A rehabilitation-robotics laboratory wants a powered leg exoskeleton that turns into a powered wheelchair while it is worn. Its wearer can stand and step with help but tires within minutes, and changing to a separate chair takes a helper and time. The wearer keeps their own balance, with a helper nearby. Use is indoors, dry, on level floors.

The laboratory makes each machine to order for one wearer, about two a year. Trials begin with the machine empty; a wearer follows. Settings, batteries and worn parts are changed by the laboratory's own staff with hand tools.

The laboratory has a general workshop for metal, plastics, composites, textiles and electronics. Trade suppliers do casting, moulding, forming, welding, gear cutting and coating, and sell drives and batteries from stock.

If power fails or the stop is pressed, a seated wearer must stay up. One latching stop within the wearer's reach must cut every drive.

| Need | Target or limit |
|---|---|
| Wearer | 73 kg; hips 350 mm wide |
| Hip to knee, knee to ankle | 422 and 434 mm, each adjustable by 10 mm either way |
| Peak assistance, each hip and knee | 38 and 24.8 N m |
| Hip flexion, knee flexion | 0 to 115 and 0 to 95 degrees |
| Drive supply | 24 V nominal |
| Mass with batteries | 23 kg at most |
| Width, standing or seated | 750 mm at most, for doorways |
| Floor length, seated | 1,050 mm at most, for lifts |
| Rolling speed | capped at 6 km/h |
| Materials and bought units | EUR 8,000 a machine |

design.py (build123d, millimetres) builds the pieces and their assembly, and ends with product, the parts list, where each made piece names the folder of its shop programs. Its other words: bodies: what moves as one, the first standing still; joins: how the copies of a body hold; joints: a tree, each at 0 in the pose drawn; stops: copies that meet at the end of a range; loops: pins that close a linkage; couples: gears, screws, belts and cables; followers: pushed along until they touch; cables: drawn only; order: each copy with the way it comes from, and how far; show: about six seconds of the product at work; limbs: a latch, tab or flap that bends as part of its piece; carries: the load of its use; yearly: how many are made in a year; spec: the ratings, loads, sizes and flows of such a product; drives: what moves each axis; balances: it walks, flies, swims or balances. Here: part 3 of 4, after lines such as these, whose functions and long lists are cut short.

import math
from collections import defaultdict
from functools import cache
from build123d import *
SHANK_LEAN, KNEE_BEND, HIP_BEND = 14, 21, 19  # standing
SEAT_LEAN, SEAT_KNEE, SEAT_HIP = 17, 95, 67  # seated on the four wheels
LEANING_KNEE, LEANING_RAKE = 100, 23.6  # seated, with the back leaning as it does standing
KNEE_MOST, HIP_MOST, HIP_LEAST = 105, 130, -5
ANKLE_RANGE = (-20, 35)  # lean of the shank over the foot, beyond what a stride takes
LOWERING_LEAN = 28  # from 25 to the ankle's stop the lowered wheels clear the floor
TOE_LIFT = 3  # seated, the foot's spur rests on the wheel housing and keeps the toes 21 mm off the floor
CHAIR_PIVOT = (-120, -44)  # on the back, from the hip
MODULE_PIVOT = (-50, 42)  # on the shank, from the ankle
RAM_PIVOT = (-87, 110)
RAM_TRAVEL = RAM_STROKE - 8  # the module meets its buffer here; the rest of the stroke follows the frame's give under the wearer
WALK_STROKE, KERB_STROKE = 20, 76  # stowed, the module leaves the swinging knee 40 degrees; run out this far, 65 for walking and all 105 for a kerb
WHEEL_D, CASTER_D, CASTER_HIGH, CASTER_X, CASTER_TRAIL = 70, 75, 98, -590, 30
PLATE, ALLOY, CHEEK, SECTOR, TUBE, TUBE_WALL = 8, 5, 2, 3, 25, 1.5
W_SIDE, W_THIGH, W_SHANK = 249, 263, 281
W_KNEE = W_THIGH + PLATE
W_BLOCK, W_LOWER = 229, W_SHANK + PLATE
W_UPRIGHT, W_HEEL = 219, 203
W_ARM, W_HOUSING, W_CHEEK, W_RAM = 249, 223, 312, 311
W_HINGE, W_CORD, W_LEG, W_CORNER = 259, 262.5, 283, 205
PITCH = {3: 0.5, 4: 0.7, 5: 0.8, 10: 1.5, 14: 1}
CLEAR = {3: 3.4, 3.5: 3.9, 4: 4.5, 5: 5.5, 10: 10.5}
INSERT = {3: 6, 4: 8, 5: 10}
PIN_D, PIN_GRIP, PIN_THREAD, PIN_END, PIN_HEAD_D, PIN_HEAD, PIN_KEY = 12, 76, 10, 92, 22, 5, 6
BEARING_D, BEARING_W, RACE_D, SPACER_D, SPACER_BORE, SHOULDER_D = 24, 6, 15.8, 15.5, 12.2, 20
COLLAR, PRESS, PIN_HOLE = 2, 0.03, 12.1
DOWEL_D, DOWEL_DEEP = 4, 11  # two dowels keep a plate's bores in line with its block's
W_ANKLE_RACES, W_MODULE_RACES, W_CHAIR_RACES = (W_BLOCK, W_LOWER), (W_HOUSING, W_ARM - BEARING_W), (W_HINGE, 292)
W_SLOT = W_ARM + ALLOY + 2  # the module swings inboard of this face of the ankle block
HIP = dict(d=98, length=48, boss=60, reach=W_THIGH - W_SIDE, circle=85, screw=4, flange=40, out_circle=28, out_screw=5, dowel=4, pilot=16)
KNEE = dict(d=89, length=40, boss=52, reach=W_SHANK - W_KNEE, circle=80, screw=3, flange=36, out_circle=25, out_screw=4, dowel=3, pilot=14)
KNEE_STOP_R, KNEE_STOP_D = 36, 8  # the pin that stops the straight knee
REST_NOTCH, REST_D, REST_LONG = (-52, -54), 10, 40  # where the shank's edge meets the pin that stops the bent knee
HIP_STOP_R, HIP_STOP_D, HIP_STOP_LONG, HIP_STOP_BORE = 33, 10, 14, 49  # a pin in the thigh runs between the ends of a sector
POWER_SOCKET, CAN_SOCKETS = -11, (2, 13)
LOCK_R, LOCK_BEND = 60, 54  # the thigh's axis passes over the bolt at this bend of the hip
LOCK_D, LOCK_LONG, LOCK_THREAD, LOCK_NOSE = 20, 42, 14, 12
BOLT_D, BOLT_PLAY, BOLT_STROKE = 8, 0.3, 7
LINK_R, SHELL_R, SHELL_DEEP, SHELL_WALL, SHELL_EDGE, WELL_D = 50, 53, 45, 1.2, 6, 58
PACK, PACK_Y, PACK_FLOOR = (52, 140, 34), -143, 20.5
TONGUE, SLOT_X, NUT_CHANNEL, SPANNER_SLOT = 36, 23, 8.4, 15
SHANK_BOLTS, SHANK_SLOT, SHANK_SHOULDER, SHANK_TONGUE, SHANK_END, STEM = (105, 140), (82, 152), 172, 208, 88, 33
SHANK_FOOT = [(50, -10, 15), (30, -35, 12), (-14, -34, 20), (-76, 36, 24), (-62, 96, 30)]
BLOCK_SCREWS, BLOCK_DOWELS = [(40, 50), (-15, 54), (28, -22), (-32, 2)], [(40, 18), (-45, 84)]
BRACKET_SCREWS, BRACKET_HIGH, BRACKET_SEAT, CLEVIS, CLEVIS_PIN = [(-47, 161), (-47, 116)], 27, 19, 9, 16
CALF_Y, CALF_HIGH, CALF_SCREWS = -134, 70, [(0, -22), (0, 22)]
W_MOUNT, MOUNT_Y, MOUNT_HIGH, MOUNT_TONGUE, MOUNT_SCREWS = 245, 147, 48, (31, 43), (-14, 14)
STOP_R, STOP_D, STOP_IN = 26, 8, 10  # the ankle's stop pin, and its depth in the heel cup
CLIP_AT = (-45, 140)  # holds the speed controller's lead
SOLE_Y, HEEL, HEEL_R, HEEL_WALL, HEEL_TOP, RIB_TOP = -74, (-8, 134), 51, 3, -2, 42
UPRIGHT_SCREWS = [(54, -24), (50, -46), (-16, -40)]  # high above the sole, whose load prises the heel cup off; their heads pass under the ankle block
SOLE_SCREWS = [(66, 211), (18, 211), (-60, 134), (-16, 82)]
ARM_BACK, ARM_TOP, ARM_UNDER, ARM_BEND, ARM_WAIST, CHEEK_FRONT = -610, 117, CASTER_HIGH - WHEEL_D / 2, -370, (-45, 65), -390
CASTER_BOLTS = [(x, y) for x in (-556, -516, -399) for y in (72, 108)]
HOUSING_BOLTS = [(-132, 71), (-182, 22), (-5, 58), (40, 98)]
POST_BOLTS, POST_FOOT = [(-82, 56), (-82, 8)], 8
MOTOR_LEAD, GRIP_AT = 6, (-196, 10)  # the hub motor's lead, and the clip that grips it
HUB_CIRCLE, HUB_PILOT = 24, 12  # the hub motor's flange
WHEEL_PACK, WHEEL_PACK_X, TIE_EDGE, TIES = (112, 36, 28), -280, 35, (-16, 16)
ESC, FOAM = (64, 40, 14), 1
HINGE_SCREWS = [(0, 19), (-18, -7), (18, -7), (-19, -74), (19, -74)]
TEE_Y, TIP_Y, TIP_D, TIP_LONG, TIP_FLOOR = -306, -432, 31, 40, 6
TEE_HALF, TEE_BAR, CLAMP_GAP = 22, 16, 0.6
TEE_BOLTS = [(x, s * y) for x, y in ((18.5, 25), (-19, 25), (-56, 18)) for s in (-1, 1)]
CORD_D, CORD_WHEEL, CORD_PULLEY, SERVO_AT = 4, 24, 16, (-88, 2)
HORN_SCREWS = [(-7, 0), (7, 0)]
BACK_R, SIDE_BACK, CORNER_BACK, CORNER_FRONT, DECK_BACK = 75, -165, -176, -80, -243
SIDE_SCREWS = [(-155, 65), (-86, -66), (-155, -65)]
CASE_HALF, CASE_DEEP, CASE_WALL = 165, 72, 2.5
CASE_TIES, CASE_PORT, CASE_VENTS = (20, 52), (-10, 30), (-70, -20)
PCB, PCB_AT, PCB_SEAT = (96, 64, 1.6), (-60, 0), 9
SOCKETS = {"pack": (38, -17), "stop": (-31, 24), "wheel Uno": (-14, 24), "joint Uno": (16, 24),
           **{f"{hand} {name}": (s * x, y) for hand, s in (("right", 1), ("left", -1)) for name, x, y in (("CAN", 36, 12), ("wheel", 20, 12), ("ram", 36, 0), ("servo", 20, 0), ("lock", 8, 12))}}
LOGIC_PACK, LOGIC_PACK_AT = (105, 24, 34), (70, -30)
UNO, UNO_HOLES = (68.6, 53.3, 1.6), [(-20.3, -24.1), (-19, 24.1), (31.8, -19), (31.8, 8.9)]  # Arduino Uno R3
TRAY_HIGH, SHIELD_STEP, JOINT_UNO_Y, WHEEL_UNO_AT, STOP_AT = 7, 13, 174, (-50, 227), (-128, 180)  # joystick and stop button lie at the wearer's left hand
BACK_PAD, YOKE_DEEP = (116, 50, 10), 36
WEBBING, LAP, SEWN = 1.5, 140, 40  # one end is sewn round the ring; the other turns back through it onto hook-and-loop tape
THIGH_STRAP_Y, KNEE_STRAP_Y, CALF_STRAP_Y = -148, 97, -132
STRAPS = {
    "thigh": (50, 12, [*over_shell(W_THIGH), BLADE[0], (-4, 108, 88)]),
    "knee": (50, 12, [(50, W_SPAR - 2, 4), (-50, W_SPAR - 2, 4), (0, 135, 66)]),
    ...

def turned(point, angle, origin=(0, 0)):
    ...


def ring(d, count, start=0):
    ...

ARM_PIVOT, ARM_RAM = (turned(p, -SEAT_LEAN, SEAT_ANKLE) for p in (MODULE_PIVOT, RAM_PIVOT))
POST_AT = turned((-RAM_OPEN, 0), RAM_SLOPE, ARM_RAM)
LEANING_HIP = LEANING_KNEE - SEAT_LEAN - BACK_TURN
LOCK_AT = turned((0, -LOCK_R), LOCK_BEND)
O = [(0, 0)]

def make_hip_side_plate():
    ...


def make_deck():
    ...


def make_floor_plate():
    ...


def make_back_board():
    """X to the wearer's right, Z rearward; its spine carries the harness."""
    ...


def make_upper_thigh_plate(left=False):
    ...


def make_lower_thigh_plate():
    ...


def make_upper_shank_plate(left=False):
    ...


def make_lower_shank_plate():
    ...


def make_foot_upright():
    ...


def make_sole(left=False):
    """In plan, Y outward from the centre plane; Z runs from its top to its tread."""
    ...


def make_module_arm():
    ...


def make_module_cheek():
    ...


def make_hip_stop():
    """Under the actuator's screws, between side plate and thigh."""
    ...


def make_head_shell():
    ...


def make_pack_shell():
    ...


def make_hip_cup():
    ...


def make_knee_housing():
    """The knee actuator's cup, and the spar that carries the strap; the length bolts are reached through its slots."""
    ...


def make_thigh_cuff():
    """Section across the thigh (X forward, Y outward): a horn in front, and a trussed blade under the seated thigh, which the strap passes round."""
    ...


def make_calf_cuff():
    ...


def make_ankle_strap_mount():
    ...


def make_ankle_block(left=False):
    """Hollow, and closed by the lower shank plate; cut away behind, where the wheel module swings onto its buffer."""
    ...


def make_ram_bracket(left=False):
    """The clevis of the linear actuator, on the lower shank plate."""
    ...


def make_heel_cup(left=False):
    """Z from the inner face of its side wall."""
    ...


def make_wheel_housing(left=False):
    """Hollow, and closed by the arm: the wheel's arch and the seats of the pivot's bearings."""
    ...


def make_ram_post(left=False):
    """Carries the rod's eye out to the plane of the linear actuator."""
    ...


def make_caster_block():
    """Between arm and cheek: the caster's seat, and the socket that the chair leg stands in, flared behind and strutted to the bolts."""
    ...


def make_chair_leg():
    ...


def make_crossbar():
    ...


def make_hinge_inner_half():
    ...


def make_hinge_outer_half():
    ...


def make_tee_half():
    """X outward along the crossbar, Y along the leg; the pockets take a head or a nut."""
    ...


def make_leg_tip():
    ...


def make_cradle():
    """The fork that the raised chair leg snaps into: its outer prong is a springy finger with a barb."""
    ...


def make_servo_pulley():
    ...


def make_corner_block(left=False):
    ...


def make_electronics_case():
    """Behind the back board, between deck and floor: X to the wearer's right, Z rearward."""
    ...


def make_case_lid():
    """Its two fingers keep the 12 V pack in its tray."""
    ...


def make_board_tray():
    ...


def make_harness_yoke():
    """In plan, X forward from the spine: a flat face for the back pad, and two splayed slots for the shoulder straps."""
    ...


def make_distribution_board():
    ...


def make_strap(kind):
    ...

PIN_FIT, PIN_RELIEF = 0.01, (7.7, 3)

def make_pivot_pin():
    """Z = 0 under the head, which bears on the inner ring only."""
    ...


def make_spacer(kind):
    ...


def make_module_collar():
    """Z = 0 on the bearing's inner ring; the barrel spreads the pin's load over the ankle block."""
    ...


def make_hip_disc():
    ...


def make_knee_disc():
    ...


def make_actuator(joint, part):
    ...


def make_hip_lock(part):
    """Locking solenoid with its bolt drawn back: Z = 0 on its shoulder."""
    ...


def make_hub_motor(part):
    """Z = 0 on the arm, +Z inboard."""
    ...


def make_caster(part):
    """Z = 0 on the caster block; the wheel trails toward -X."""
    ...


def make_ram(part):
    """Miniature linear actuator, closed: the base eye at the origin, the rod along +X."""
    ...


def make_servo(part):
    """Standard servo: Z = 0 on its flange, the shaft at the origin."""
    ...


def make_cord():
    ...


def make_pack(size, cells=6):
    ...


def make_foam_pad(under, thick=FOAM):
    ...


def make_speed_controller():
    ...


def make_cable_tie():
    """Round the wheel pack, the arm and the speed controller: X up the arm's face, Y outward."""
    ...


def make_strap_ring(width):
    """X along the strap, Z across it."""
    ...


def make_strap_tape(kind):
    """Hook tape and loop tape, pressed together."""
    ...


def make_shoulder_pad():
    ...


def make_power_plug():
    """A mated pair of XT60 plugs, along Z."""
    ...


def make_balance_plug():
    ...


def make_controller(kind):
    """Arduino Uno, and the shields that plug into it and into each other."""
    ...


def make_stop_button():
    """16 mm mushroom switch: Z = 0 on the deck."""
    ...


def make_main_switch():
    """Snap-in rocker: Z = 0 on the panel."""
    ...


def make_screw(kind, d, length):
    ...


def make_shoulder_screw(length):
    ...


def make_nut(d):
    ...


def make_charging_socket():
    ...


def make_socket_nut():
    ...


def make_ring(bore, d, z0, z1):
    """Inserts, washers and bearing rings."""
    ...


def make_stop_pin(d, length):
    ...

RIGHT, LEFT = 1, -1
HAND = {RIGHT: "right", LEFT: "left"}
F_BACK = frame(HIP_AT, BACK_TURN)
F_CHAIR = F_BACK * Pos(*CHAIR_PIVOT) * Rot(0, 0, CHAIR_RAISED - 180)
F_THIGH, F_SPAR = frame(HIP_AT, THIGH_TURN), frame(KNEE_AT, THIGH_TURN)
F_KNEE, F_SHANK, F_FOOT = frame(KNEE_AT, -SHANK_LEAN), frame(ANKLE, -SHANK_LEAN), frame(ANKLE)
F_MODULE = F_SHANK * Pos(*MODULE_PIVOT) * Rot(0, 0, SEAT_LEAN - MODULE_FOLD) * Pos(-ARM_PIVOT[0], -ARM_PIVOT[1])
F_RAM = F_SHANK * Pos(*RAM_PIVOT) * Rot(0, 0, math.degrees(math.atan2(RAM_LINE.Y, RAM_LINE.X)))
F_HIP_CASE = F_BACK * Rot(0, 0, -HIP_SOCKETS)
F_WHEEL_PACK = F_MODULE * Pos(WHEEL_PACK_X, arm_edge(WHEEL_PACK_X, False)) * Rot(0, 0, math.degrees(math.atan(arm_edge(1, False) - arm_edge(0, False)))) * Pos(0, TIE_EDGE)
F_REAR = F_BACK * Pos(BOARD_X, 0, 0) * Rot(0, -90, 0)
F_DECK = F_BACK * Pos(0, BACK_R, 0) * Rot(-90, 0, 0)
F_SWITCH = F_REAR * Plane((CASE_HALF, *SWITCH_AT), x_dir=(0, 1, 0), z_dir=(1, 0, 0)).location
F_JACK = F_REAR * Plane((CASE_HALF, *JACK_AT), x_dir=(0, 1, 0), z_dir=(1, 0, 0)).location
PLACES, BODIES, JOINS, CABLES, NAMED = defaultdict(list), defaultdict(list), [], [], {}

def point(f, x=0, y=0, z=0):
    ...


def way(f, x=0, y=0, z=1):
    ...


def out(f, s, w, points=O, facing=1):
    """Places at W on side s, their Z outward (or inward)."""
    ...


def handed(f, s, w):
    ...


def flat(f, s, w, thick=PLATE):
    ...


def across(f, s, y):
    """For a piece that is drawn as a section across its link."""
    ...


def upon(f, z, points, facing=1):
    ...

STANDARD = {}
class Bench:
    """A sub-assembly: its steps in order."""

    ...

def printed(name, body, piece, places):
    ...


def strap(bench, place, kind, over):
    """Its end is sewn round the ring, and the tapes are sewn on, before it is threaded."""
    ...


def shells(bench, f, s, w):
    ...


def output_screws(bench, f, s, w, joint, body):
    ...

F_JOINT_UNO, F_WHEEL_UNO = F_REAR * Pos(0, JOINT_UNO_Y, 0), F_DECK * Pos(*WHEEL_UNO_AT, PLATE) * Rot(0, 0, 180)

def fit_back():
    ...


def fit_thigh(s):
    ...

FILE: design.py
def fit_foot(s):
    hand, f = HAND[s], F_FOOT
    b, cup_ = printed(f"{hand} foot", f"{hand} foot", f"Heel cup {hand}", handed(f, s, W_HEEL))
    tread = f * Pos(0, SOLE_Y + PLATE, 0) * Rot(90, 0, 0)
    spots = [(x, s * w) for x, w in SOLE_SCREWS]
    b.inserts(cup_, 4, out(f, s, W_UPRIGHT, UPRIGHT_SCREWS))
    b.inserts(cup_, 4, upon(tread, 0, spots))
    b.put(f"Sole {hand}", [tread * Rot(0 if s == RIGHT else 180, 0, 0)], way(tread), 30)
    b.screws("ISO10642", 4, 16, upon(tread, PLATE, spots))
    upright = b.put("Foot upright", flat(f, s, W_UPRIGHT), way(f, z=s))
    b.screws("ISO7380", 4, 16, out(f, s, W_UPRIGHT + PLATE, UPRIGHT_SCREWS))
    NAMED[hand, "ankle pin"] = b.pins("Ankle stop pin", upright, STOP_D, 28, out(f, s, W_UPRIGHT - STOP_IN, [(0, -STOP_R)]))
    return b

def fit_module(s):
    hand, f, face = HAND[s], F_MODULE, W_ARM + ALLOY
    body, shank, outward, inward = f"{hand} module", f"{hand} shank", way(f, z=s), way(f, z=-s)
    b, housing = printed(body, body, f"Wheel housing {hand}", handed(f, s, W_HOUSING))
    b.inserts(housing, 4, out(f, s, W_ARM, HOUSING_BOLTS + POST_BOLTS))
    inner, outer = W_MODULE_RACES
    b.bearing(housing, out(f, s, inner, [ARM_PIVOT])[0], inward, shank)
    b.put("Module sleeve", out(f, s, inner + BEARING_W, [ARM_PIVOT]), outward, 40, shank)
    b.bearing(housing, out(f, s, outer, [ARM_PIVOT])[0], outward, shank)
    arm = b.put("Module arm", flat(f, s, W_ARM, ALLOY), outward)
    b.screws("ISO7380", 4, 12, out(f, s, face, HOUSING_BOLTS))
    c, post = printed(f"{hand} post", body, f"Ram post {hand}", handed(f, s, face))
    c.inserts(post, 3, out(f, s, W_RAM - 5, [POST_AT]))
    b.take(c, outward)
    b.screws("ISO4762", 4, 20, out(f, s, face + POST_FOOT, POST_BOLTS))
    hub = out(f, s, W_ARM, facing=-1)[0]
    NAMED[hand, "hub"] = b.unit([("Hub motor stator", hub), ("Hub motor rotor", hub, f"{hand} wheel")], inward)
    JOINS.append([b.put("Hub motor tyre", [hub], inward, body=f"{hand} wheel"), NAMED[hand, "hub"][1], "press"])
    b.screws("ISO7380", 4, 12, out(f, s, face, ring(HUB_CIRCLE, 4, 45)))
    c, block = printed(f"{hand} caster block", body, "Caster block", handed(f, s, W_LEG))
    seat = f * Pos(CASTER_X, ARM_UNDER, s * W_LEG) * Rot(-90, 0, 0)
    axle = seat * Pos(CASTER_TRAIL, 0, CASTER_D / 2 - CASTER_HIGH) * Rot(90, 0, 0)
    NAMED[hand, "caster"] = c.unit([("Caster stem", seat), ("Caster fork", seat * Rot(0, 0, 180), f"{hand} fork"), ("Caster wheel", axle, f"{hand} caster")], way(seat, z=-1), 40)
    c.standard("Washer M10", "ISO7089 M10", upon(seat, 8, O), 70)
    c.standard("Lock nut M10", "ISO10511 M10", upon(seat, 10, O), 70)
    b.take(c, outward)
    b.put("Module cheek", flat(f, s, W_CHEEK, CHEEK), outward)
    b.screws("ISO4762", 4, 75, out(f, s, W_CHEEK + CHEEK, CASTER_BOLTS))
    b.nuts(4, out(f, s, W_ARM, CASTER_BOLTS, -1))
    for piece, w, facing in (("Pack pad", face, 1), ("Controller pad", W_ARM, -1)):
        JOINS.append([b.put(piece, out(F_WHEEL_PACK, s, w, facing=facing), way(f, z=s * facing)), arm, "glue"])
    pack = b.put("Wheel pack", out(F_WHEEL_PACK, s, face + FOAM), outward)
    esc = b.put("Speed controller", [F_WHEEL_PACK * Pos(0, 0, s * (W_ARM - FOAM)) * Rot(180 if s == RIGHT else 0, 0, 0)], inward)
    for tie in b.thread_on("Cable tie", [across(F_WHEEL_PACK * Pos(x, 0, s * W_ARM) * Rot(0, 0, 90), s, 0)[0] for x in TIES], "tied"):
        JOINS.extend([tie, other, "tie"] for other in (pack, esc, arm))
    NAMED[hand, "housing"], NAMED[hand, "caster block"] = housing, block
    return b


def fit_shank(s):
    hand, f, face = HAND[s], F_SHANK, W_LOWER + PLATE
    body, foot, outward, inward = f"{hand} shank", f"{hand} foot", way(f, z=s), way(f, z=-s)
    b, block = printed(body, body, f"Ankle block {hand}", handed(f, s, W_BLOCK))
    b.inserts(block, 4, out(f, s, W_LOWER, BLOCK_SCREWS + BRACKET_SCREWS))
    NAMED[hand, "shank plate"] = b.put("Upper shank plate" if s == RIGHT else "Upper shank plate left", handed(F_KNEE, s, W_SHANK), outward)
    plate = b.put("Lower shank plate", flat(f, s, W_LOWER), outward)
    b.pins("Dowel", plate, DOWEL_D, 2 * PLATE, out(f, s, W_LOWER - PLATE, BLOCK_DOWELS))
    b.screws("ISO4762", 4, 16, out(f, s, face, BLOCK_SCREWS))
    bolts = [(x * SLOT_X, y) for y in SHANK_BOLTS for x in (-1, 1)]
    b.screws("ISO7380", 5, 25, out(f, s, face, bolts))
    b.nuts(5, out(f, s, W_SHANK, bolts, -1))
    b.bearing(block, out(f, s, W_BLOCK)[0], inward, foot)
    b.put("Ankle sleeve", out(f, s, W_BLOCK + BEARING_W), outward, 80, foot)
    b.bearing(plate, out(f, s, W_LOWER)[0], outward, foot)
    mount = b.put("Ankle strap mount", across(f, s, MOUNT_Y), inward)
    b.screws("TAPPING", 3.5, 13, [f * Pos(SHANK_FOOT[0][0] - 4, MOUNT_Y + y, s * (W_MOUNT + 8)) * Rot(0, 90, 0) for y in MOUNT_SCREWS])
    c, cuff = printed(f"{hand} calf cuff", body, "Calf cuff", across(F_KNEE, s, CALF_Y))
    spots = [(x, CALF_Y + y) for x, y in CALF_SCREWS]
    c.inserts(cuff, 4, out(F_KNEE, s, W_SHANK, spots))
    b.take(c, inward)
    b.screws("ISO7380", 4, 16, out(F_KNEE, s, W_LOWER, spots))
    shell, pack = shells(b, F_KNEE, s, W_SHANK)
    b.put("Module collar", out(f, s, W_ARM, [MODULE_PIVOT]), inward)
    b.take(fit_module(s), inward)
    b.put("Pivot pin", out(f, s, face, [MODULE_PIVOT]), outward, 110)
    b.put("Collar", out(f, s, W_HOUSING - COLLAR, [MODULE_PIVOT]), inward, 40)
    b.standard("Washer M10", "ISO7089 M10", out(f, s, face - PIN_GRIP, [MODULE_PIVOT], -1), 40)
    b.nuts(10, out(f, s, face - PIN_GRIP - 2, [MODULE_PIVOT], -1))
    b.put("Pivot pin", out(f, s, W_LOWER + BEARING_W), outward, 110, foot)
    b.put("Collar", out(f, s, W_BLOCK - COLLAR), inward, 40, foot)
    b.take(fit_foot(s), inward, 40)
    b.standard("Washer M10", "ISO7089 M10", out(f, s, W_UPRIGHT, facing=-1), 40, foot)
    b.nuts(10, out(f, s, W_UPRIGHT - 2, facing=-1), foot)
    ram = F_RAM * Pos(0, 0, s * W_RAM)
    c, bracket = printed(f"{hand} ram and bracket", body, f"Ram bracket {hand}", handed(f, s, face))
    c.inserts(bracket, 3, out(f, s, W_RAM - CLEVIS / 2, [RAM_PIVOT]))
    NAMED[hand, "ram"] = c.unit([("Ram drive", ram, f"{hand} ram"), ("Ram tube", ram, f"{hand} ram"), ("Ram rod", ram, f"{hand} rod")], way(F_RAM, 1, 0, 0), 60)
    b.take(c, outward)
    b.screws("ISO4762", 4, 35, out(f, s, face + BRACKET_SEAT, BRACKET_SCREWS))
    b.put("Shoulder screw 16", out(f, s, W_RAM - CLEVIS / 2 + CLEVIS_PIN, [RAM_PIVOT]), outward, 60)
    b.put("Shoulder screw 10", out(F_MODULE, s, W_RAM + 5, [POST_AT]), outward, 40, f"{hand} module")
    strap(b, *across(F_KNEE, s, CALF_STRAP_Y), "calf", [shell, pack])
    strap(b, *across(f, s, MOUNT_Y), "ankle", [mount])
    NAMED[hand, "ankle block"] = block
    return b


def fit_chair():
    b, f, along = Bench("chair frame", "chair"), F_CHAIR, way(F_CHAIR, 0, -1, 0)
    bar = b.put("Crossbar", [f * Pos(0, TEE_Y, TEE_BAR - W_LEG)])
    for s in HAND:
        hand, outward, inward = HAND[s], way(f, z=s), way(f, z=-s)
        c, inner = printed(f"{hand} chair leg", "chair", "Hinge inner half", out(f, s, W_HINGE))
        c.inserts(inner, 3, out(f, s, W_LEG, HINGE_SCREWS))
        c.bearing(inner, out(f, s, W_CHAIR_RACES[0])[0], inward, "back")
        foot = f * Pos(0, TIP_Y, s * W_LEG) * Rot(-90, 0, 0)
        leg = c.put("Chair leg", [foot * Pos(0, 0, TIP_FLOOR)], outward)
        outer = c.put("Hinge outer half", out(f, s, W_LEG), outward)
        c.screws("ISO4762", 3, 20, out(f, s, W_LEG + 14, HINGE_SCREWS))
        c.put("Chair sleeve", out(f, s, W_HINGE + BEARING_W), outward, 60, "back")
        c.bearing(outer, out(f, s, W_CHAIR_RACES[1])[0], outward, "back")
        tip = c.put("Leg tip", [foot], along, 50)
        halves = [f * Pos(0, TEE_Y, s * W_LEG) * Rot(0, -90 * s, 0) * Rot(flip, 0, 0) for flip in (0, 180)]
        b.put("Tee half", halves[:1], way(halves[0]))
        b.take(c, way(halves[1]))
        over = b.put("Tee half", halves[1:], way(halves[1]))
        b.screws("ISO4762", 4, 30, upon(halves[0], 12, TEE_BOLTS))
        b.nuts(4, upon(halves[1], 12, TEE_BOLTS))
        JOINS.extend([[tip, leg, "glue"], [outer, leg, "clamp"], [over, leg, "clamp"], [over, bar, "clamp"]])
        NAMED[hand, "hinge"], NAMED[hand, "chair leg"] = inner, leg
    return b


# Wiring; a route is a list of (body, point)

RED, DARK, BLUE, PINK, WHITE, ORANGE = (f"{colour} plastic" for colour in ("#d8262b", "#121213", "#7f9cc4", "#d9738f", "#e4e2e0", "#d9772a"))
POWER_LEAD, SIGNAL_LEAD, CORE, POLE_PITCH, WIDE_PITCH = 3.4, 2.2, 1.6, 2.5, 3.96
F_PCB = F_REAR * Pos(*PCB_AT, PCB_SEAT + PCB[2])


def route(body, f, *points, s=RIGHT):
    return [(body, (f * Pos(x, y, s * w)).position) for x, y, w in points]


def cable(d, finish, stations, aside=0, root=()):
    """A lead from its root along a route, or beside it."""
    stations = [*root, *stations]
    points, through, side = [p for _, p in stations], [], Vector(0, 1, 0)
    runs = [(b - a).normalized() for a, b in zip(points, points[1:])]
    for k, ((body, p), before, after) in enumerate(zip(stations, runs[:1] + runs, runs + runs[-1:])):
        heading = (before + after).normalized()
        side = (side - heading * side.dot(heading)).normalized()
        through.append([body, [round(v, 2) for v in p + side * aside * (k >= len(root))], [round(v, 3) for v in heading]])
    CABLES.append({"d": d, "finish": finish, "through": through})


def pole(socket, along=0):
    """Up out of a socket of the distribution board."""
    x, y = SOCKETS[socket]
    return route("back", F_PCB, (x + along, y, 0), (x + along, y, 12))


def cores(d, finishes, stations, socket=None, pitch=POLE_PITCH, aside=0):
    """Leads side by side, each from its own pole."""
    for k, finish in enumerate(finishes):
        n = k - (len(finishes) - 1) / 2
        cable(d, finish, stations, aside - n * (d + 0.1), pole(socket, n * pitch) if socket else ())


def pair(stations):
    cores(POWER_LEAD, (RED, DARK), stations)


def hanging(f, s, at, toward):
    return f * Plane((at[0], at[1], s * at[2]), x_dir=(toward[1], -toward[0], 0), z_dir=(toward[0], toward[1], s * toward[2])).location


def supply(b, body, place, from_pack, to_drive):
    """Pack, plug and drive; gives the way past the plug."""
    b.put("Power plug", [place], way(place), 30, body)
    pair([*from_pack, *route(body, place, (0, 0, -20), (0, 0, -12))])
    pair([*route(body, place, (0, 0, 12), (0, 0, 28)), *to_drive])
    return route(body, place, (0, 7, -14), (0, 7, 26))


def from_board(s, socket, lane):
    """From over a socket of the distribution board out of the case's side port."""
    x, y = SOCKETS[socket]
    high = CASE_PORT[1] + 3 * (y > 0) - 3 * (y <= 0)
    edge = [(w * s, lane, high) for w in ((-10, 90) if s == RIGHT else ()) + (CASE_HALF - 15, CASE_HALF + 4)]
    return route("back", F_REAR, (PCB_AT[0] + x + 12 * s, (y + lane) / 2, high), *edge[x > 30:])


def wire_leg(b, s):
    h = HAND[s]
    back, case, thigh, spar, knee, shank, ram, module, pack = (lambda *points, body=body, f=f: route(body, f, *points, s=s) for body, f in (
        ("back", F_BACK), ("back", F_HIP_CASE), (f"{h} thigh", F_THIGH), (f"{h} thigh", F_SPAR), (f"{h} shank", F_KNEE), (f"{h} shank", F_SHANK), (f"{h} ram", F_RAM), (f"{h} module", F_MODULE), (f"{h} module", F_WHEEL_PACK)))
    top, power, (can, can_out) = PACK_Y + PACK[1] / 2, POWER_SOCKET * s, (x * s for x in CAN_SOCKETS)
    hip_w, knee_w, hip_y, knee_y = W_SIDE - HIP["length"] + 5, W_KNEE - KNEE["length"] + 5, HIP["d"] / 2 + 3, KNEE["d"] / 2 + 3
    thigh_w, shank_w = (w + SHELL_DEEP + 4.5 for w in (W_THIGH, W_SHANK))

    def hip_socket(x, aside=0):
        return case((x, 96, hip_w + aside + 6), (x, BACK_R + 4, hip_w + aside), (x, hip_y, hip_w + aside))

    def knee_socket(x, y):
        return spar((86, y - 3, 268), (68, y, 239), (40, y + 2, knee_w - 3), (x + 9, y, knee_w), (x, knee_y + 7, knee_w), (x, knee_y, knee_w))

    past = supply(b, f"{h} thigh", hanging(F_THIGH, s, (72, -4, 323), (3, 3, -2)), thigh((0, top, thigh_w), (3, top + 14, thigh_w + 2), (26, -36, 326)), [*case((power + 22, 112, 280), (power + 4, 116, 238)), *hip_socket(power)])
    cable(CORE, BLUE, [*thigh((-10, top, thigh_w), (-7, top + 16, thigh_w + 2), (20, -30, 328)), *past, *case((can + 16, 118, 282), (can + 4, 120, 238)), *hip_socket(can, 1.2)])
    past = supply(b, f"{h} thigh", hanging(F_SPAR, s, (68, 14, 328.5), (4, 3, -2)), knee((0, top, shank_w), (1, top + 14, shank_w + 2), (20, -30, 335)), [*spar((102, 52, 294)), *knee_socket(power, 64)])
    cable(CORE, BLUE, [*knee((-10, top, shank_w), (-8, top + 16, shank_w + 2), (14, -25, 335)), *past, *spar((104, 58, 296)), *knee_socket(can_out, 69)])
    supply(b, f"{h} module", hanging(F_MODULE, s, (-184, 112, 266), (-1, 0, -4)), pack((WHEEL_PACK[0] / 2, 4, 268), (70, 10, 276), (80, 40, 294)), [*module((-202, 104, 224), (-218, 84, 226)), *pack((46, 8, 244), (ESC[0] / 2, 6, 245))])
    place = hanging(F_WHEEL_PACK, s, (WHEEL_PACK[0] / 2 + 22, -8, 264), (1, 0, 0))
    b.put("Balance plug", [place], way(F_MODULE, z=s), 30, f"{h} module")
    cable(SIGNAL_LEAD, RED, [*pack((WHEEL_PACK[0] / 2, -8, 264)), *route(f"{h} module", place, (0, 0, -4))])
    for body, f, leg, w in ((f"{h} thigh", F_THIGH, thigh, thigh_w), (f"{h} shank", F_KNEE, knee, shank_w)):
        place = hanging(f, s, (38, -46, w), (3, 1, 0))
        b.put("Balance plug", [place], way(f, z=s), 30, body)
        cable(SIGNAL_LEAD, RED, [*leg((12, top, w), (13, top + 9, w)), *route(body, place, (0, 0, -14), (0, 0, -4))])
    cable(SIGNAL_LEAD, BLUE, [*from_board(s, f"{h} CAN", 5), *back((-186, 18, 188), (-120, 36, 188), (-34, 60, 186), (40, 72, 188)), *case((can, 100, 194), (can, 92, 203), (can, BACK_R + 4, hip_w - 1.2), (can, hip_y, hip_w - 1.2))], root=pole(f"{h} CAN"))
    cable(SIGNAL_LEAD, BLUE, [*reversed(hip_socket(can_out)), *back((104, 40, 214)), *thigh((112, -40, 222), (100, -88, 262), (64, -96, 312), (28, -116, 323), (22, -180, 322), (12, -250, 316)), *spar((41, 105, 300)), *knee_socket(can, 67)[1:]])
    round_cup = [(*turned((LOCK_R, 0), a), W_SIDE - LOCK_LONG + 3) for a in (*range(165, 300, 21), LOCK_BEND + 270 - math.degrees(LOCK_D / 2 / LOCK_R) + 1)]
    cores(CORE, (RED, DARK), [*from_board(s, f"{h} lock", 2.5), *back((-186, 12, 188), (-120, 42, 193), (-76, 62, 202), (-56, 52, 206), (-53, 34, 208), *round_cup)], f"{h} lock")
    loom = [*back((-186, 2, 186), (-150, 14, 192), (-118, 25, 208), (-113, 26, 236), (-113, 26, 270), (-90, 34, 306), (-30, 28, 322)),
            *thigh((8, -70, 324), (4, -125, 323), (-14, -160, 323), (-52, -180, 323), (-156, -234, 326)), *shank((-220, 336, 328), (-140, 218, 326))]
    cores(CORE, (RED, DARK, PINK), [*from_board(s, f"{h} ram", -5), *loom, *shank((-108, 184, 322)), *ram((32, -30, W_RAM + 3), (36, -10, W_RAM))], f"{h} ram", WIDE_PITCH, 3.7)
    cable(SIGNAL_LEAD, WHITE, [*from_board(s, f"{h} wheel", 0), *loom, *shank((-80, 204, 286), (-58, 186, W_SLOT - 4), (CLIP_AT[0], 160, W_SLOT - 3), (*CLIP_AT, W_SLOT - 2), (CLIP_AT[0], 122, W_SLOT - 3), (-36, 88, 242), (-46, 69, 238)),
                               *module((34, 116, 236), (-10, 91, 236), (-50, 76, 236), (-130, 84, 234), (-228, 104, 230)), *pack((12, 36, 230), (8, 24, 240), (8, 17, 241))], root=pole(f"{h} wheel"))
    cores(CORE, (RED, DARK, ORANGE), [*from_board(s, f"{h} servo", -10), *back((-186, -8, 186), (-140, -4, 196), (-114, 0, 221), (SERVO_AT[0] - 10, 0, 224))], f"{h} servo")
    cable(MOTOR_LEAD, "black rubber", [*module((0, 0, W_ARM), (0, 0, 264), (-9, -3, 284), (-40, -9, 302), (-95, -11, 306), (-155, -5, 296), (-190, 6, 276), (*GRIP_AT, W_ARM + ALLOY + 1), (*GRIP_AT, W_ARM), (*GRIP_AT, W_ARM - 10), (*GRIP_AT, 235), (-204, 18, 222), (-214, 34, 222)), *pack((46, -12, 230), (ESC[0] / 2, -10, 238))])


def wire_back(b):
    def socket(name):
        return pole(name)[::-1]

    def vent(x, socket_x):
        return route("back", F_REAR, (x, BACK_R + 20, CASE_DEEP / 2), (x, BACK_R - 6, CASE_DEEP / 2), (PCB_AT[0] + socket_x, 38, CASE_DEEP / 2))

    end, shield = LOGIC_PACK_AT[0] - LOGIC_PACK[0] / 2, TRAY_HIGH + SHIELD_STEP + UNO[2]
    lugs = [route("back", F_SWITCH, (x, 0, -30), (x, 0, -17)) for x in (-3.5, 3.5)]
    plug = F_REAR * Pos(end - 15, 0, 48) * Rot(-90, 0, 0)
    b.put("Power plug", [plug], way(F_REAR), 60)
    cores(SIGNAL_LEAD, (RED, DARK), [*route("back", F_REAR, (end, LOGIC_PACK_AT[1], 29), (end - 11, LOGIC_PACK_AT[1], 34)), *route("back", plug, (0, 0, -22), (0, 0, -12))])
    cores(CORE, (RED, DARK), [*route("back", F_REAR, (end + LOGIC_PACK[0], LOGIC_PACK_AT[1], 29), (end + LOGIC_PACK[0] + 9, LOGIC_PACK_AT[1] - 2, 33)), *route("back", F_JACK, (0, 0, -22), (0, 0, -13))])
    cable(SIGNAL_LEAD, DARK, [*pole("pack", 2.5), *route("back", F_REAR, (-20, 2, 44), (-14, 24, 48)), *route("back", plug, (-3.5, 0, 22), (-3.5, 0, 12))])
    cable(SIGNAL_LEAD, RED, [*pole("pack", -2.5), *route("back", F_REAR, (-22, -14, 44), (-6, -4, 60), (24, 12, 60), (90, 28, 50)), *lugs[0]])
    cable(SIGNAL_LEAD, RED, [*route("back", plug, (3.5, 0, 12), (3.5, 0, 22)), *route("back", F_REAR, (26, 36, 52), (90, 38, 55)), *lugs[1]])
    cores(SIGNAL_LEAD, (RED, RED), [*route("back", F_REAR, (-100, 22, 38), (-124, 6, 44), (15 - CASE_HALF, -20, 32), (-CASE_HALF - 4, -20, 30)), *route("back", F_DECK, (-186, 184, -88), (-150, 186, -64), (*STOP_AT, -40), (*STOP_AT, -26))], "stop", WIDE_PITCH)
    cable(4, DARK, [*route("back", F_JOINT_UNO, (-36, 0, shield + 5), (-48, -4, shield + 6), (-50, -34, 32)), *vent(CASE_VENTS[1], SOCKETS["joint Uno"][0] + 8), *socket("joint Uno")])
    cable(3, WHITE, [*route("back", F_WHEEL_UNO, (UNO[0] / 2, 0, shield - 0.8), (46, 0, shield)), *route("back", F_DECK, (-160, 208, PLATE + 7), (-198, 140, PLATE + 7), (-204, 84, PLATE + 14)), *vent(CASE_VENTS[0] + 6, SOCKETS["wheel Uno"][0])[1:], *socket("wheel Uno")])


def fit_robot():
    b = fit_back()
    for s in HAND:
        hand, outward = HAND[s], way(F_BACK, z=s)
        b.take(fit_thigh(s), outward, 20)
        output_screws(b, F_THIGH, s, W_THIGH, "hip", f"{hand} thigh")
        b.take(fit_shank(s), outward, 20)
        output_screws(b, F_KNEE, s, W_SHANK, "knee", f"{hand} shank")
    b.take(fit_chair(), way(F_CHAIR, 1, 0, 0), 200)
    for s in HAND:
        b.put("Collar", out(F_BACK, s, W_HINGE - COLLAR, [CHAIR_PIVOT]), way(F_BACK, -1, 0, 0))
        b.screws("ISO7380", 5, 16, out(F_BACK, s, W_SIDE + PLATE, SIDE_SCREWS[2:]))
        b.pin(F_BACK, s, CHAIR_PIVOT, W_CHAIR_RACES[1] + BEARING_W, "back")
        NAMED[HAND[s], "cord"] = b.thread_on("Cord", handed(F_BACK, s, W_CORD), "wound")  # laid round both wheels, stretched and welded
        wire_leg(b, s)
    return b


ROBOT = fit_robot()

if __name__ == "__main__":
    assembly = Compound(children=[
        *[place * make_hip_side_plate() for place in PLACES["Hip side plate"]],  # Hip side plate
        *[place * make_deck() for place in PLACES["Deck"]],  # Deck
        *[place * make_floor_plate() for place in PLACES["Floor plate"]],  # Floor plate
        *[place * make_back_board() for place in PLACES["Back board"]],  # Back board
        *[place * make_upper_thigh_plate() for place in PLACES["Upper thigh plate"]],  # Upper thigh plate
        *[place * make_upper_thigh_plate(left=True) for place in PLACES["Upper thigh plate left"]],  # Upper thigh plate left
        *[place * make_lower_thigh_plate() for place in PLACES["Lower thigh plate"]],  # Lower thigh plate
        *[place * make_upper_shank_plate() for place in PLACES["Upper shank plate"]],  # Upper shank plate
        *[place * make_upper_shank_plate(left=True) for place in PLACES["Upper shank plate left"]],  # Upper shank plate left
        *[place * make_lower_shank_plate() for place in PLACES["Lower shank plate"]],  # Lower shank plate
        *[place * make_foot_upright() for place in PLACES["Foot upright"]],  # Foot upright
        *[place * make_sole() for place in PLACES["Sole right"]],  # Sole right
        *[place * make_sole(left=True) for place in PLACES["Sole left"]],  # Sole left
        *[place * make_chair_leg() for place in PLACES["Chair leg"]],  # Chair leg
        *[place * make_crossbar() for place in PLACES["Crossbar"]],  # Crossbar
        *[place * make_head_shell() for place in PLACES["Head shell"]],  # Head shell
        *[place * make_pack_shell() for place in PLACES["Pack shell"]],  # Pack shell
        *[place * make_hip_cup() for place in PLACES["Hip cup"]],  # Hip cup
        *[place * make_knee_housing() for place in PLACES["Knee housing"]],  # Knee housing
        *[place * make_thigh_cuff() for place in PLACES["Thigh cuff"]],  # Thigh cuff
        *[place * make_calf_cuff() for place in PLACES["Calf cuff"]],  # Calf cuff
        *[place * make_ankle_strap_mount() for place in PLACES["Ankle strap mount"]],  # Ankle strap mount
        *[place * make_caster_block() for place in PLACES["Caster block"]],  # Caster block
        *[place * make_hinge_inner_half() for place in PLACES["Hinge inner half"]],  # Hinge inner half
        *[place * make_hinge_outer_half() for place in PLACES["Hinge outer half"]],  # Hinge outer half
        *[place * make_tee_half() for place in PLACES["Tee half"]],  # Tee half
        *[place * make_leg_tip() for place in PLACES["Leg tip"]],  # Leg tip
        *[place * make_cradle() for place in PLACES["Cradle"]],  # Cradle
        *[place * make_electronics_case() for place in PLACES["Electronics case"]],  # Electronics case
        *[place * make_case_lid() for place in PLACES["Case lid"]],  # Case lid
        *[place * make_board_tray() for place in PLACES["Board tray"]],  # Board tray
        *[place * make_harness_yoke() for place in PLACES["Harness yoke"]],  # Harness yoke
        *[place * make_ankle_block() for place in PLACES["Ankle block right"]],  # Ankle block right
        *[place * make_ankle_block(left=True) for place in PLACES["Ankle block left"]],  # Ankle block left
        *[place * make_heel_cup() for place in PLACES["Heel cup right"]],  # Heel cup right
        *[place * make_heel_cup(left=True) for place in PLACES["Heel cup left"]],  # Heel cup left
        *[place * make_wheel_housing() for place in PLACES["Wheel housing right"]],  # Wheel housing right
        *[place * make_wheel_housing(left=True) for place in PLACES["Wheel housing left"]],  # Wheel housing left
        *[place * make_corner_block() for place in PLACES["Corner block right"]],  # Corner block right
        *[place * make_corner_block(left=True) for place in PLACES["Corner block left"]],  # Corner block left
        *[place * make_servo_pulley() for place in PLACES["Servo pulley"]],  # Servo pulley
        *[place * make_ram_bracket() for place in PLACES["Ram bracket right"]],  # Ram bracket right
        *[place * make_ram_bracket(left=True) for place in PLACES["Ram bracket left"]],  # Ram bracket left
        *[place * make_ram_post() for place in PLACES["Ram post right"]],  # Ram post right
        *[place * make_ram_post(left=True) for place in PLACES["Ram post left"]],  # Ram post left
        *[place * make_module_arm() for place in PLACES["Module arm"]],  # Module arm
        *[place * make_module_cheek() for place in PLACES["Module cheek"]],  # Module cheek
        *[place * make_hip_stop() for place in PLACES["Hip stop"]],  # Hip stop
        *[place * make_spacer("collar") for place in PLACES["Collar"]],  # Collar
        *[place * make_module_collar() for place in PLACES["Module collar"]],  # Module collar
        *[place * make_spacer("ankle_sleeve") for place in PLACES["Ankle sleeve"]],  # Ankle sleeve
        *[place * make_spacer("module_sleeve") for place in PLACES["Module sleeve"]],  # Module sleeve
        *[place * make_spacer("chair_sleeve") for place in PLACES["Chair sleeve"]],  # Chair sleeve
        *[place * make_hip_disc() for place in PLACES["Hip disc"]],  # Hip disc
        *[place * make_knee_disc() for place in PLACES["Knee disc"]],  # Knee disc
        *[place * make_pivot_pin() for place in PLACES["Pivot pin"]],  # Pivot pin
        *[place * make_strap("thigh") for place in PLACES["Thigh strap"]],  # Thigh strap
        *[place * make_strap("knee") for place in PLACES["Knee strap"]],  # Knee strap
        *[place * make_strap("calf") for place in PLACES["Calf strap"]],  # Calf strap
        *[place * make_strap("ankle") for place in PLACES["Ankle strap"]],  # Ankle strap
        *[place * make_strap("shoulder") for place in PLACES["Shoulder strap"]],  # Shoulder strap
        *[place * make_distribution_board() for place in PLACES["Distribution board"]],  # Distribution board
        *[place * make_actuator("hip", "case") for place in PLACES["Hip actuator case"]],  # Hip actuator case
        *[place * make_actuator("knee", "case") for place in PLACES["Knee actuator case"]],  # Knee actuator case
        *[place * make_actuator("hip", "output") for place in PLACES["Hip actuator output"]],  # Hip actuator output
        *[place * make_actuator("knee", "output") for place in PLACES["Knee actuator output"]],  # Knee actuator output
        *[place * make_hip_lock("coil") for place in PLACES["Hip lock coil"]],  # Hip lock coil
        *[place * make_hip_lock("bolt") for place in PLACES["Hip lock bolt"]],  # Hip lock bolt
        *[place * make_hub_motor("stator") for place in PLACES["Hub motor stator"]],  # Hub motor stator
        *[place * make_hub_motor("rotor") for place in PLACES["Hub motor rotor"]],  # Hub motor rotor
        *[place * make_hub_motor("tyre") for place in PLACES["Hub motor tyre"]],  # Hub motor tyre
        *[place * make_caster("stem") for place in PLACES["Caster stem"]],  # Caster stem
        *[place * make_caster("fork") for place in PLACES["Caster fork"]],  # Caster fork
        *[place * make_caster("wheel") for place in PLACES["Caster wheel"]],  # Caster wheel
        *[place * make_ram("drive") for place in PLACES["Ram drive"]],  # Ram drive
        *[place * make_ram("tube") for place in PLACES["Ram tube"]],  # Ram tube
        *[place * make_ram("rod") for place in PLACES["Ram rod"]],  # Ram rod
        *[place * make_servo("case") for place in PLACES["Servo case"]],  # Servo case
        *[place * make_servo("horn") for place in PLACES["Servo horn"]],  # Servo horn
        *[place * make_cord() for place in PLACES["Cord"]],  # Cord
        *[place * make_pack(PACK) for place in PLACES["Joint pack"]],  # Joint pack
        *[place * make_pack(WHEEL_PACK) for place in PLACES["Wheel pack"]],  # Wheel pack
        *[place * make_pack(LOGIC_PACK, 3) for place in PLACES["Logic pack"]],  # Logic pack
        *[place * make_speed_controller() for place in PLACES["Speed controller"]],  # Speed controller
        *[place * make_power_plug() for place in PLACES["Power plug"]],  # Power plug
        *[place * make_balance_plug() for place in PLACES["Balance plug"]],  # Balance plug
        *[place * make_foam_pad(WHEEL_PACK) for place in PLACES["Pack pad"]],  # Pack pad
        *[place * make_foam_pad(ESC) for place in PLACES["Controller pad"]],  # Controller pad
        *[place * make_cable_tie() for place in PLACES["Cable tie"]],  # Cable tie
        *[place * make_strap_ring(50) for place in PLACES["Strap loop 50"]],  # Strap loop 50
        *[place * make_strap_ring(38) for place in PLACES["Strap loop 38"]],  # Strap loop 38
        *[place * make_strap_tape("thigh") for place in PLACES["Thigh strap tape"]],  # Thigh strap tape
        *[place * make_strap_tape("knee") for place in PLACES["Knee strap tape"]],  # Knee strap tape
        *[place * make_strap_tape("calf") for place in PLACES["Calf strap tape"]],  # Calf strap tape
        *[place * make_strap_tape("ankle") for place in PLACES["Ankle strap tape"]],  # Ankle strap tape
        *[place * make_strap_tape("shoulder") for place in PLACES["Shoulder strap tape"]],  # Shoulder strap tape
        *[place * make_shoulder_pad() for place in PLACES["Shoulder pad"]],  # Shoulder pad
        *[place * make_foam_pad(BACK_PAD, BACK_PAD[2]) for place in PLACES["Back pad"]],  # Back pad
        *[place * make_controller("uno") for place in PLACES["Arduino Uno"]],  # Arduino Uno
        *[place * make_controller("can") for place in PLACES["CAN shield"]],  # CAN shield
        *[place * make_controller("joystick") for place in PLACES["Joystick shield"]],  # Joystick shield
        *[place * make_stop_button() for place in PLACES["Stop button"]],  # Stop button
        *[place * make_main_switch() for place in PLACES["Main switch"]],  # Main switch
        *[place * make_charging_socket() for place in PLACES["Charging socket"]],  # Charging socket
        *[place * make_socket_nut() for place in PLACES["Socket nut"]],  # Socket nut
        *[place * make_ring(16, 22, 0, 4) for place in PLACES["Ring nut"]],  # Ring nut
        *[place * make_shoulder_screw(10) for place in PLACES["Shoulder screw 10"]],  # Shoulder screw 10
        *[place * make_shoulder_screw(CLEVIS_PIN) for place in PLACES["Shoulder screw 16"]],  # Shoulder screw 16
        *[place * make_ring(4, 5, -INSERT[4], 0) for place in PLACES["Insert M4"]],  # Insert M4
        *[place * make_ring(3, 4, -INSERT[3], 0) for place in PLACES["Insert M3"]],  # Insert M3
        *[place * make_screw("ISO7380", 3, 8) for place in PLACES["Button screw M3x8"]],  # Button screw M3x8
        *[place * make_screw("ISO7380", 4, 16) for place in PLACES["Button screw M4x16"]],  # Button screw M4x16
        *[place * make_screw("ISO4762", 3, 10) for place in PLACES["Cap screw M3x10"]],  # Cap screw M3x10
        *[place * make_ring(5, 6, -INSERT[5], 0) for place in PLACES["Insert M5"]],  # Insert M5
        *[place * make_screw("ISO7380", 5, 16) for place in PLACES["Button screw M5x16"]],  # Button screw M5x16
        *[place * make_screw("ISO4762", 4, 40) for place in PLACES["Cap screw M4x40"]],  # Cap screw M4x40
        *[place * make_screw("ISO7380", 3, 16) for place in PLACES["Button screw M3x16"]],  # Button screw M3x16

        *[place * make_stop_pin(KNEE_STOP_D, 16) for place in PLACES["Knee stop pin"]],  # Knee stop pin
        *[place * make_stop_pin(REST_D, REST_LONG) for place in PLACES["Knee rest pin"]],  # Knee rest pin
        *[place * make_stop_pin(HIP_STOP_D, HIP_STOP_LONG) for place in PLACES["Hip stop pin"]],  # Hip stop pin
        *[place * make_stop_pin(DOWEL_D, 2 * PLATE) for place in PLACES["Dowel"]],  # Dowel
        *[place * make_ring(5.3, 10, 0, 1) for place in PLACES["Washer M5"]],  # Washer M5
        *[place * make_screw("ISO10642", 3, 16) for place in PLACES["Countersunk screw M3x16"]],  # Countersunk screw M3x16
        *[place * make_screw("ISO10642", 3, 14) for place in PLACES["Countersunk screw M3x14"]],  # Countersunk screw M3x14
        *[place * make_screw("ISO7380", 5, 30) for place in PLACES["Button screw M5x30"]],  # Button screw M5x30
        *[place * make_nut(5) for place in PLACES["Lock nut M5"]],  # Lock nut M5
        *[place * make_screw("ISO4762", 3, 35) for place in PLACES["Cap screw M3x35"]],  # Cap screw M3x35
        *[place * make_screw("ISO4762", 5, 20) for place in PLACES["Cap screw M5x20"]],  # Cap screw M5x20
        *[place * make_screw("ISO4762", 4, 16) for place in PLACES["Cap screw M4x16"]],  # Cap screw M4x16
        *[place * make_screw("ISO7380", 5, 25) for place in PLACES["Button screw M5x25"]],  # Button screw M5x25
        *[place * make_ring(RACE_D + 0.1, BEARING_D, 0, BEARING_W) for place in PLACES["Bearing outer ring"]],  # Bearing outer ring
        *[place * make_ring(PIN_D, RACE_D, 0, BEARING_W) for place in PLACES["Bearing inner ring"]],  # Bearing inner ring
        *[place * make_screw("TAPPING", 3.5, 13) for place in PLACES["Thread-forming screw 3.5x13"]],  # Thread-forming screw 3.5x13
        *[place * make_screw("ISO7380", 4, 12) for place in PLACES["Button screw M4x12"]],  # Button screw M4x12
        *[place * make_screw("ISO7380", 4, 20) for place in PLACES["Button screw M4x20"]],  # Button screw M4x20
        *[place * make_ring(CLEAR[10], 20, 0, 2) for place in PLACES["Washer M10"]],  # Washer M10
        *[place * make_nut(10) for place in PLACES["Lock nut M10"]],  # Lock nut M10
        *[place * make_screw("ISO4762", 4, 75) for place in PLACES["Cap screw M4x75"]],  # Cap screw M4x75
        *[place * make_nut(4) for place in PLACES["Lock nut M4"]],  # Lock nut M4
        *[place * make_screw("ISO10642", 4, 16) for place in PLACES["Countersunk screw M4x16"]],  # Countersunk screw M4x16
        *[place * make_stop_pin(STOP_D, 28) for place in PLACES["Ankle stop pin"]],  # Ankle stop pin
        *[place * make_screw("ISO4762", 4, 35) for place in PLACES["Cap screw M4x35"]],  # Cap screw M4x35
        *[place * make_screw("ISO4762", 4, 20) for place in PLACES["Cap screw M4x20"]],  # Cap screw M4x20
        *[place * make_screw("ISO4762", 3, 20) for place in PLACES["Cap screw M3x20"]],  # Cap screw M3x20
        *[place * make_screw("ISO4762", 4, 30) for place in PLACES["Cap screw M4x30"]],  # Cap screw M4x30
    ])

CARBON, NYLON, BLACK = "#1b1c1e plastic", "#38393b plastic", "#141416 plastic"
LAMINATE = "phenolic laminate"
PRINTED = "PA12"
MADE = {
    (LAMINATE, CARBON): ["Hip side plate", "Deck", "Floor plate", "Back board", "Upper thigh plate", "Upper thigh plate left", "Lower thigh plate", "Upper shank plate", "Upper shank plate left", "Lower shank plate", "Foot upright", "Sole right", "Sole left", "Chair leg", "Crossbar"],
    (PRINTED, NYLON): ["Head shell", "Pack shell", "Hip cup", "Knee housing", "Thigh cuff", "Calf cuff", "Ankle strap mount", "Caster block", "Hinge inner half", "Hinge outer half", "Tee half", "Leg tip", "Cradle", "Electronics case", "Case lid", "Board tray", "Harness yoke",
                       *(f"{piece} {hand}" for piece in ("Ankle block", "Heel cup", "Wheel housing", "Corner block") for hand in HAND.values())],
    (PRINTED, BLACK): ["Servo pulley", *(f"{piece} {hand}" for piece in ("Ram bracket", "Ram post") for hand in HAND.values())],
    ("aluminium 6061-T6", "aluminium"): ["Module arm", "Module cheek", "Hip stop", "Collar", "Module collar", "Ankle sleeve", "Module sleeve", "Chair sleeve"],
    ("aluminium 6061-T6", "black anodised aluminium"): ["Hip disc", "Knee disc"],
    ("aluminium 7075-T6", "aluminium"): ["Pivot pin"],
    ("fabric", "#17171a fabric"): [f"{kind.capitalize()} strap" for kind in STRAPS],
    ("FR4", "green plastic"): ["Distribution board"],
}


def tapped(points, d, face, depth):
    return [{"male": False, "d": d, "pitch": PITCH[d], "from": [*p, face], "to": [*p, face - depth]} for p in points]


def bought(name, finish, material, grams, threads=None):
    return {"bought": name, "finish": finish, "material": material, "grams": grams, **({"threads": threads} if threads else {})}


HIP_UNIT = "planetary joint actuator 9:1, 24 V, 38 N m peak, with encoder and CAN driver"
KNEE_UNIT = "planetary joint actuator 10:1, 24 V, 24.8 N m peak, with encoder and CAN driver"
HUB_UNIT, CASTER_UNIT = "skateboard hub motor 70 x 65, 24 V 150 W, with Hall sensors", "swivel castor 75 mm, M10 stem"
RAM_UNIT, SERVO_UNIT = "miniature linear actuator 100 mm, 63:1, 12 V 100 N, PWM position control", "servo 270 degrees, 6.5 V 2.5 N m, with disc horn"
LOCK_UNIT = "locking solenoid 12 V 4 W, M14 x 1 nose, hardened 8 mm bolt for 1200 N of side load, 7 mm stroke, sprung out without current"
BOUGHT = {
    **{f"{joint} actuator case": bought(name, "#111113 paint", "aluminium", grams, tapped(ring(unit["circle"], 8, 22.5), unit["screw"], 0, 10)) for joint, name, unit, grams in (("Hip", HIP_UNIT, HIP, 680), ("Knee", KNEE_UNIT, KNEE, 431))},
    **{f"{joint} actuator output": bought(name, "steel", "steel", grams, tapped(ring(unit["out_circle"], 6), unit["out_screw"], unit["reach"], 11)) for joint, name, unit, grams in (("Hip", HIP_UNIT, HIP, 140), ("Knee", KNEE_UNIT, KNEE, 90))},
    "Hip lock coil": bought(LOCK_UNIT, "zinc steel", "steel", 85, [{"male": True, "d": LOCK_THREAD, "pitch": PITCH[LOCK_THREAD], "from": [0, 0, 0], "to": [0, 0, LOCK_NOSE]}]),
    "Hip lock bolt": bought(LOCK_UNIT, "steel", "steel", 15),
    "Hub motor stator": bought(HUB_UNIT, "blackened steel", "steel", 290, tapped(ring(HUB_CIRCLE, 4, 45), 4, 0, -7)),
    "Hub motor rotor": bought(HUB_UNIT, "aluminium", "steel", 170),
    "Hub motor tyre": bought("urethane skateboard tyre 70 x 55, for a 54 mm rotor", "#f26a1b plastic", "TPU", 95),
    "Caster stem": bought(CASTER_UNIT, "zinc steel", "steel", 35, [{"male": True, "d": 10, "pitch": 1.5, "from": [0, 0, 0], "to": [0, 0, 25]}]),
    "Caster fork": bought(CASTER_UNIT, "zinc steel", "steel", 55),
    "Caster wheel": bought(CASTER_UNIT, "#70747c plastic", "PP", 55),
    "Ram drive": bought(RAM_UNIT, BLACK, "PA6", 34),
    "Ram tube": bought(RAM_UNIT, "aluminium", "aluminium", 26),
    "Ram rod": bought(RAM_UNIT, "aluminium", "aluminium", 14),
    "Servo case": bought(SERVO_UNIT, BLACK, "PA6", 60),
    "Servo horn": bought(SERVO_UNIT, "aluminium", "aluminium", 5, tapped(HORN_SCREWS, 3, 13, 3.5)),
    "Cord": bought("round polyurethane belt 4 mm, 85 A, welded endless 10% short", "black rubber", "TPU", 3),
    "Joint pack": bought("lithium polymer battery pack 6S 22.2 V 2200 mAh, with thermistor and a 40 A protection board with remote on-off input", "#c4c5c7 plastic", "PET", 350),
    "Wheel pack": bought("lithium polymer battery pack 6S 22.2 V 1300 mAh, with protection and thermistor", "#b4b6bb plastic", "PET", 205),
    "Logic pack": bought("lithium polymer battery pack 3S 12 V 2200 mAh, with balancing protection board, thermistor and charging lead", "#b4b6bb plastic", "PET", 175),
    "Speed controller": bought("brushless speed controller 24 V 30 A, PWM and Hall inputs, current limits, and a kill input that brakes", "#1f5a3c plastic", "FR4", 45),
    "Power plug": bought("XT60 plug pair, 30 A", "#f2c21b plastic", "PA6", 7),
    "Balance plug": bought("JST XH balance plug, 7 poles", WHITE, "PA6", 1),
    "Pack pad": bought("double-sided foam tape 112 x 36 x 1", BLACK, "foam", 0.5),
    "Controller pad": bought("double-sided foam tape 64 x 40 x 1", BLACK, "foam", 0.3),
    "Cable tie": bought("cable tie 4.6 x 300", BLACK, "PA6", 2),
    **{f"Strap loop {width}": bought(f"flat webbing ring {width} mm, 2 kN", "black anodised aluminium", "aluminium", grams) for width, grams in ((50, 6), (38, 5))},
    **{f"{kind.capitalize()} strap tape": bought(f"sew-on hook-and-loop tape {width} x {LAP}, a pair", "#17171a fabric", "fabric", 4) for kind, (width, *_) in STRAPS.items()},
    "Shoulder pad": bought("spacer-fabric shoulder pad for 50 mm webbing", "#17171a fabric", "fabric", 14),
    "Back pad": bought("self-adhesive closed-cell foam pad 116 x 50 x 10", "#17171a fabric", "foam", 4),
    "Arduino Uno": bought("Arduino Uno R3 controller board, 7 to 12 V", "#0f6f86 plastic", "FR4", 25),
    "CAN shield": bought("CAN bus shield board for Arduino, 5 V", "#8c1c24 plastic", "FR4", 22),
    "Joystick shield": bought("joystick shield board for Arduino, 5 V", "#8c1c24 plastic", "FR4", 32),
    "Stop button": bought("latching emergency stop switch 16 mm, NC 5 A", "#c01818 plastic", "PC", 22, [{"male": True, "d": 16, "pitch": 1, "from": [0, 0, 0], "to": [0, 0, -16]}]),
    "Main switch": bought("snap-in rocker switch 21 x 15, on-off, 6 A", BLACK, "PA6", 4),
    "Ring nut": bought("ring nut M16 x 1", BLACK, "PA6", 1, [{"male": False, "d": 16, "pitch": 1, "from": [0, 0, 0], "to": [0, 0, 4]}]),
    **{f"Shoulder screw {long}": bought(f"shoulder screw 4 x {long}, M3", "blackened steel", "steel", grams, [{"male": True, "d": 3, "pitch": PITCH[3], "from": [0, 0, -long], "to": [0, 0, -long - 6]}]) for long, grams in ((10, 2), (CLEVIS_PIN, 3))},
}
PIECES = {**{name: {"folder": name.lower().replace(" ", "_"), "material": material, "finish": finish} for (material, finish), names in MADE.items() for name in names}, **BOUGHT,
          **{name: {"bought": code, **({"finish": "blackened steel"} if code.startswith(("ISO4762", "TAPPING")) else {})} for name, code in STANDARD.items()}}
PIECES["Button screw M5x16"]["finish"] = PIECES["Button screw M5x30"]["finish"] = "zinc steel"
PIECES["Knee rest pin"]["finish"] = "blackened steel"
PIECES["Pivot pin"]["threads"] = [{"male": True, "d": PIN_THREAD, "pitch": PITCH[10], "from": [0, 0, 1 - PIN_GRIP - PIN_RELIEF[1]], "to": [0, 0, -PIN_END]}]

LATERAL = [-1, 0, 0]
SWING = dict(hip=20, knee=44, ankle=-12)
CROUCH = dict(hip=SHANK_LEAN, knee=LOWERING_LEAN, ankle=LOWERING_LEAN - SHANK_LEAN)
SEATED = dict(hip=LEANING_HIP - HIP_BEND, knee=LEANING_KNEE - KNEE_BEND)
ROCKED_BACK = dict(ankle=SEAT_LEAN + TOE_LIFT - SHANK_LEAN)  # from the soles onto the wheels, once the tips have landed and the hips are locked
FINGER_BEND = 5


def hinge(name, on, moves, at, axis=LATERAL, **more):
    return {"name": name, "type": "hinge", "on": on, "moves": moves, "at": at, "axis": axis, **more}


def both(**moves):
    return {f"{h} {joint.replace('_', ' ')}": value for joint, value in moves.items() for h in HAND.values()}


def joints(s):
    h = HAND[s]
    thigh, shank, module = f"{h} thigh", f"{h} shank", f"{h} module"
    return [
        hinge(f"{h} hip", "back", thigh, point(F_THIGH, z=s * W_THIGH), range=[HIP_LEAST - HIP_BEND, HIP_MOST - HIP_BEND]),
        {"name": f"{h} hip lock", "type": "slide", "on": "back", "moves": f"{h} bolt", "at": point(F_BACK, *LOCK_AT, s * W_SIDE), "axis": way(F_BACK, z=s), "range": [0, BOLT_STROKE], "after": {f"{h} hip": SEAT_HIP - HIP_BEND}},
        hinge(f"{h} knee", thigh, shank, point(F_KNEE, z=s * W_SHANK), [1, 0, 0], range=[-KNEE_BEND, KNEE_MOST - KNEE_BEND], after={f"{h} ram stroke": KERB_STROKE}),
        hinge(f"{h} ankle", shank, f"{h} foot", point(F_FOOT, z=s * W_BLOCK), range=[a - SHANK_LEAN for a in ANKLE_RANGE], holds_by="load"),
        hinge(f"{h} module fold", shank, module, point(F_SHANK, *MODULE_PIVOT, s * W_ARM), [1, 0, 0]),
        hinge(f"{h} ram swing", shank, f"{h} ram", point(F_RAM, z=s * W_RAM)),
        {"name": f"{h} ram stroke", "type": "slide", "on": f"{h} ram", "moves": f"{h} rod", "at": point(F_RAM, 153, 0, s * W_RAM), "axis": way(F_RAM, 1, 0, 0), "range": [0, RAM_TRAVEL], "after": {f"{h} ankle": CROUCH["ankle"]}},
        hinge(f"{h} wheel", module, f"{h} wheel", point(F_MODULE, z=s * (W_ARM - 35)), [1, 0, 0]),
        hinge(f"{h} swivel", module, f"{h} fork", point(F_MODULE, CASTER_X, ARM_UNDER, s * W_LEG), way(F_MODULE, 0, 1, 0), holds_by="load"),
        hinge(f"{h} caster", f"{h} fork", f"{h} caster", point(F_MODULE, CASTER_X + CASTER_TRAIL, (CASTER_D - WHEEL_D) / 2, s * W_LEG), [1, 0, 0]),
        hinge(f"{h} servo", "back", f"{h} pulley", point(F_BACK, *SERVO_AT, s * W_CORD), [1, 0, 0]),
    ]


def stops(h):
    return [
        *({"joint": f"{h} hip", "at": at - HIP_BEND, "between": [NAMED[h, "hip pin"], NAMED[h, "hip stop"]]} for at in (HIP_LEAST, HIP_MOST)),
        *({"joint": f"{h} knee", "at": at - KNEE_BEND, "between": [NAMED[h, pin], NAMED[h, "shank plate"]]} for at, pin in ((0, "knee pin"), (KNEE_MOST, "rest pin"))),
        *({"joint": f"{h} ankle", "at": at - SHANK_LEAN, "between": [NAMED[h, "ankle pin"], NAMED[h, "ankle block"]]} for at in ANKLE_RANGE),
        {"joint": f"{h} ram stroke", "at": RAM_TRAVEL, "between": [NAMED[h, "housing"], NAMED[h, "ankle block"]]},  # bears the seated wearer: 66 N m, 960 N
    ]


def drives(h):
    return [
        {"joint": f"{h} hip", "by": NAMED[h, "hip"], "rated": 18, "peak": 38, "speed": 1300},
        {"joint": f"{h} hip lock", "by": NAMED[h, "lock"], "rated": 3, "peak": 8, "speed": 200},
        {"joint": f"{h} knee", "by": NAMED[h, "knee"], "rated": 8.3, "peak": 24.8, "speed": 1400},
        {"joint": f"{h} ram stroke", "by": NAMED[h, "ram"][::2], "rated": 75, "peak": 100, "speed": 20},  # lifts only the module, with 70 N: the wearer stays on his soles whenever the chair legs are out of their sockets
        {"joint": f"{h} wheel", "by": NAMED[h, "hub"], "rated": 1.2, "peak": 3, "speed": 9600},  # for level floors; its controller is set to 6 km/h, and to 1.2 N m of braking, which keeps the casters down
    ]
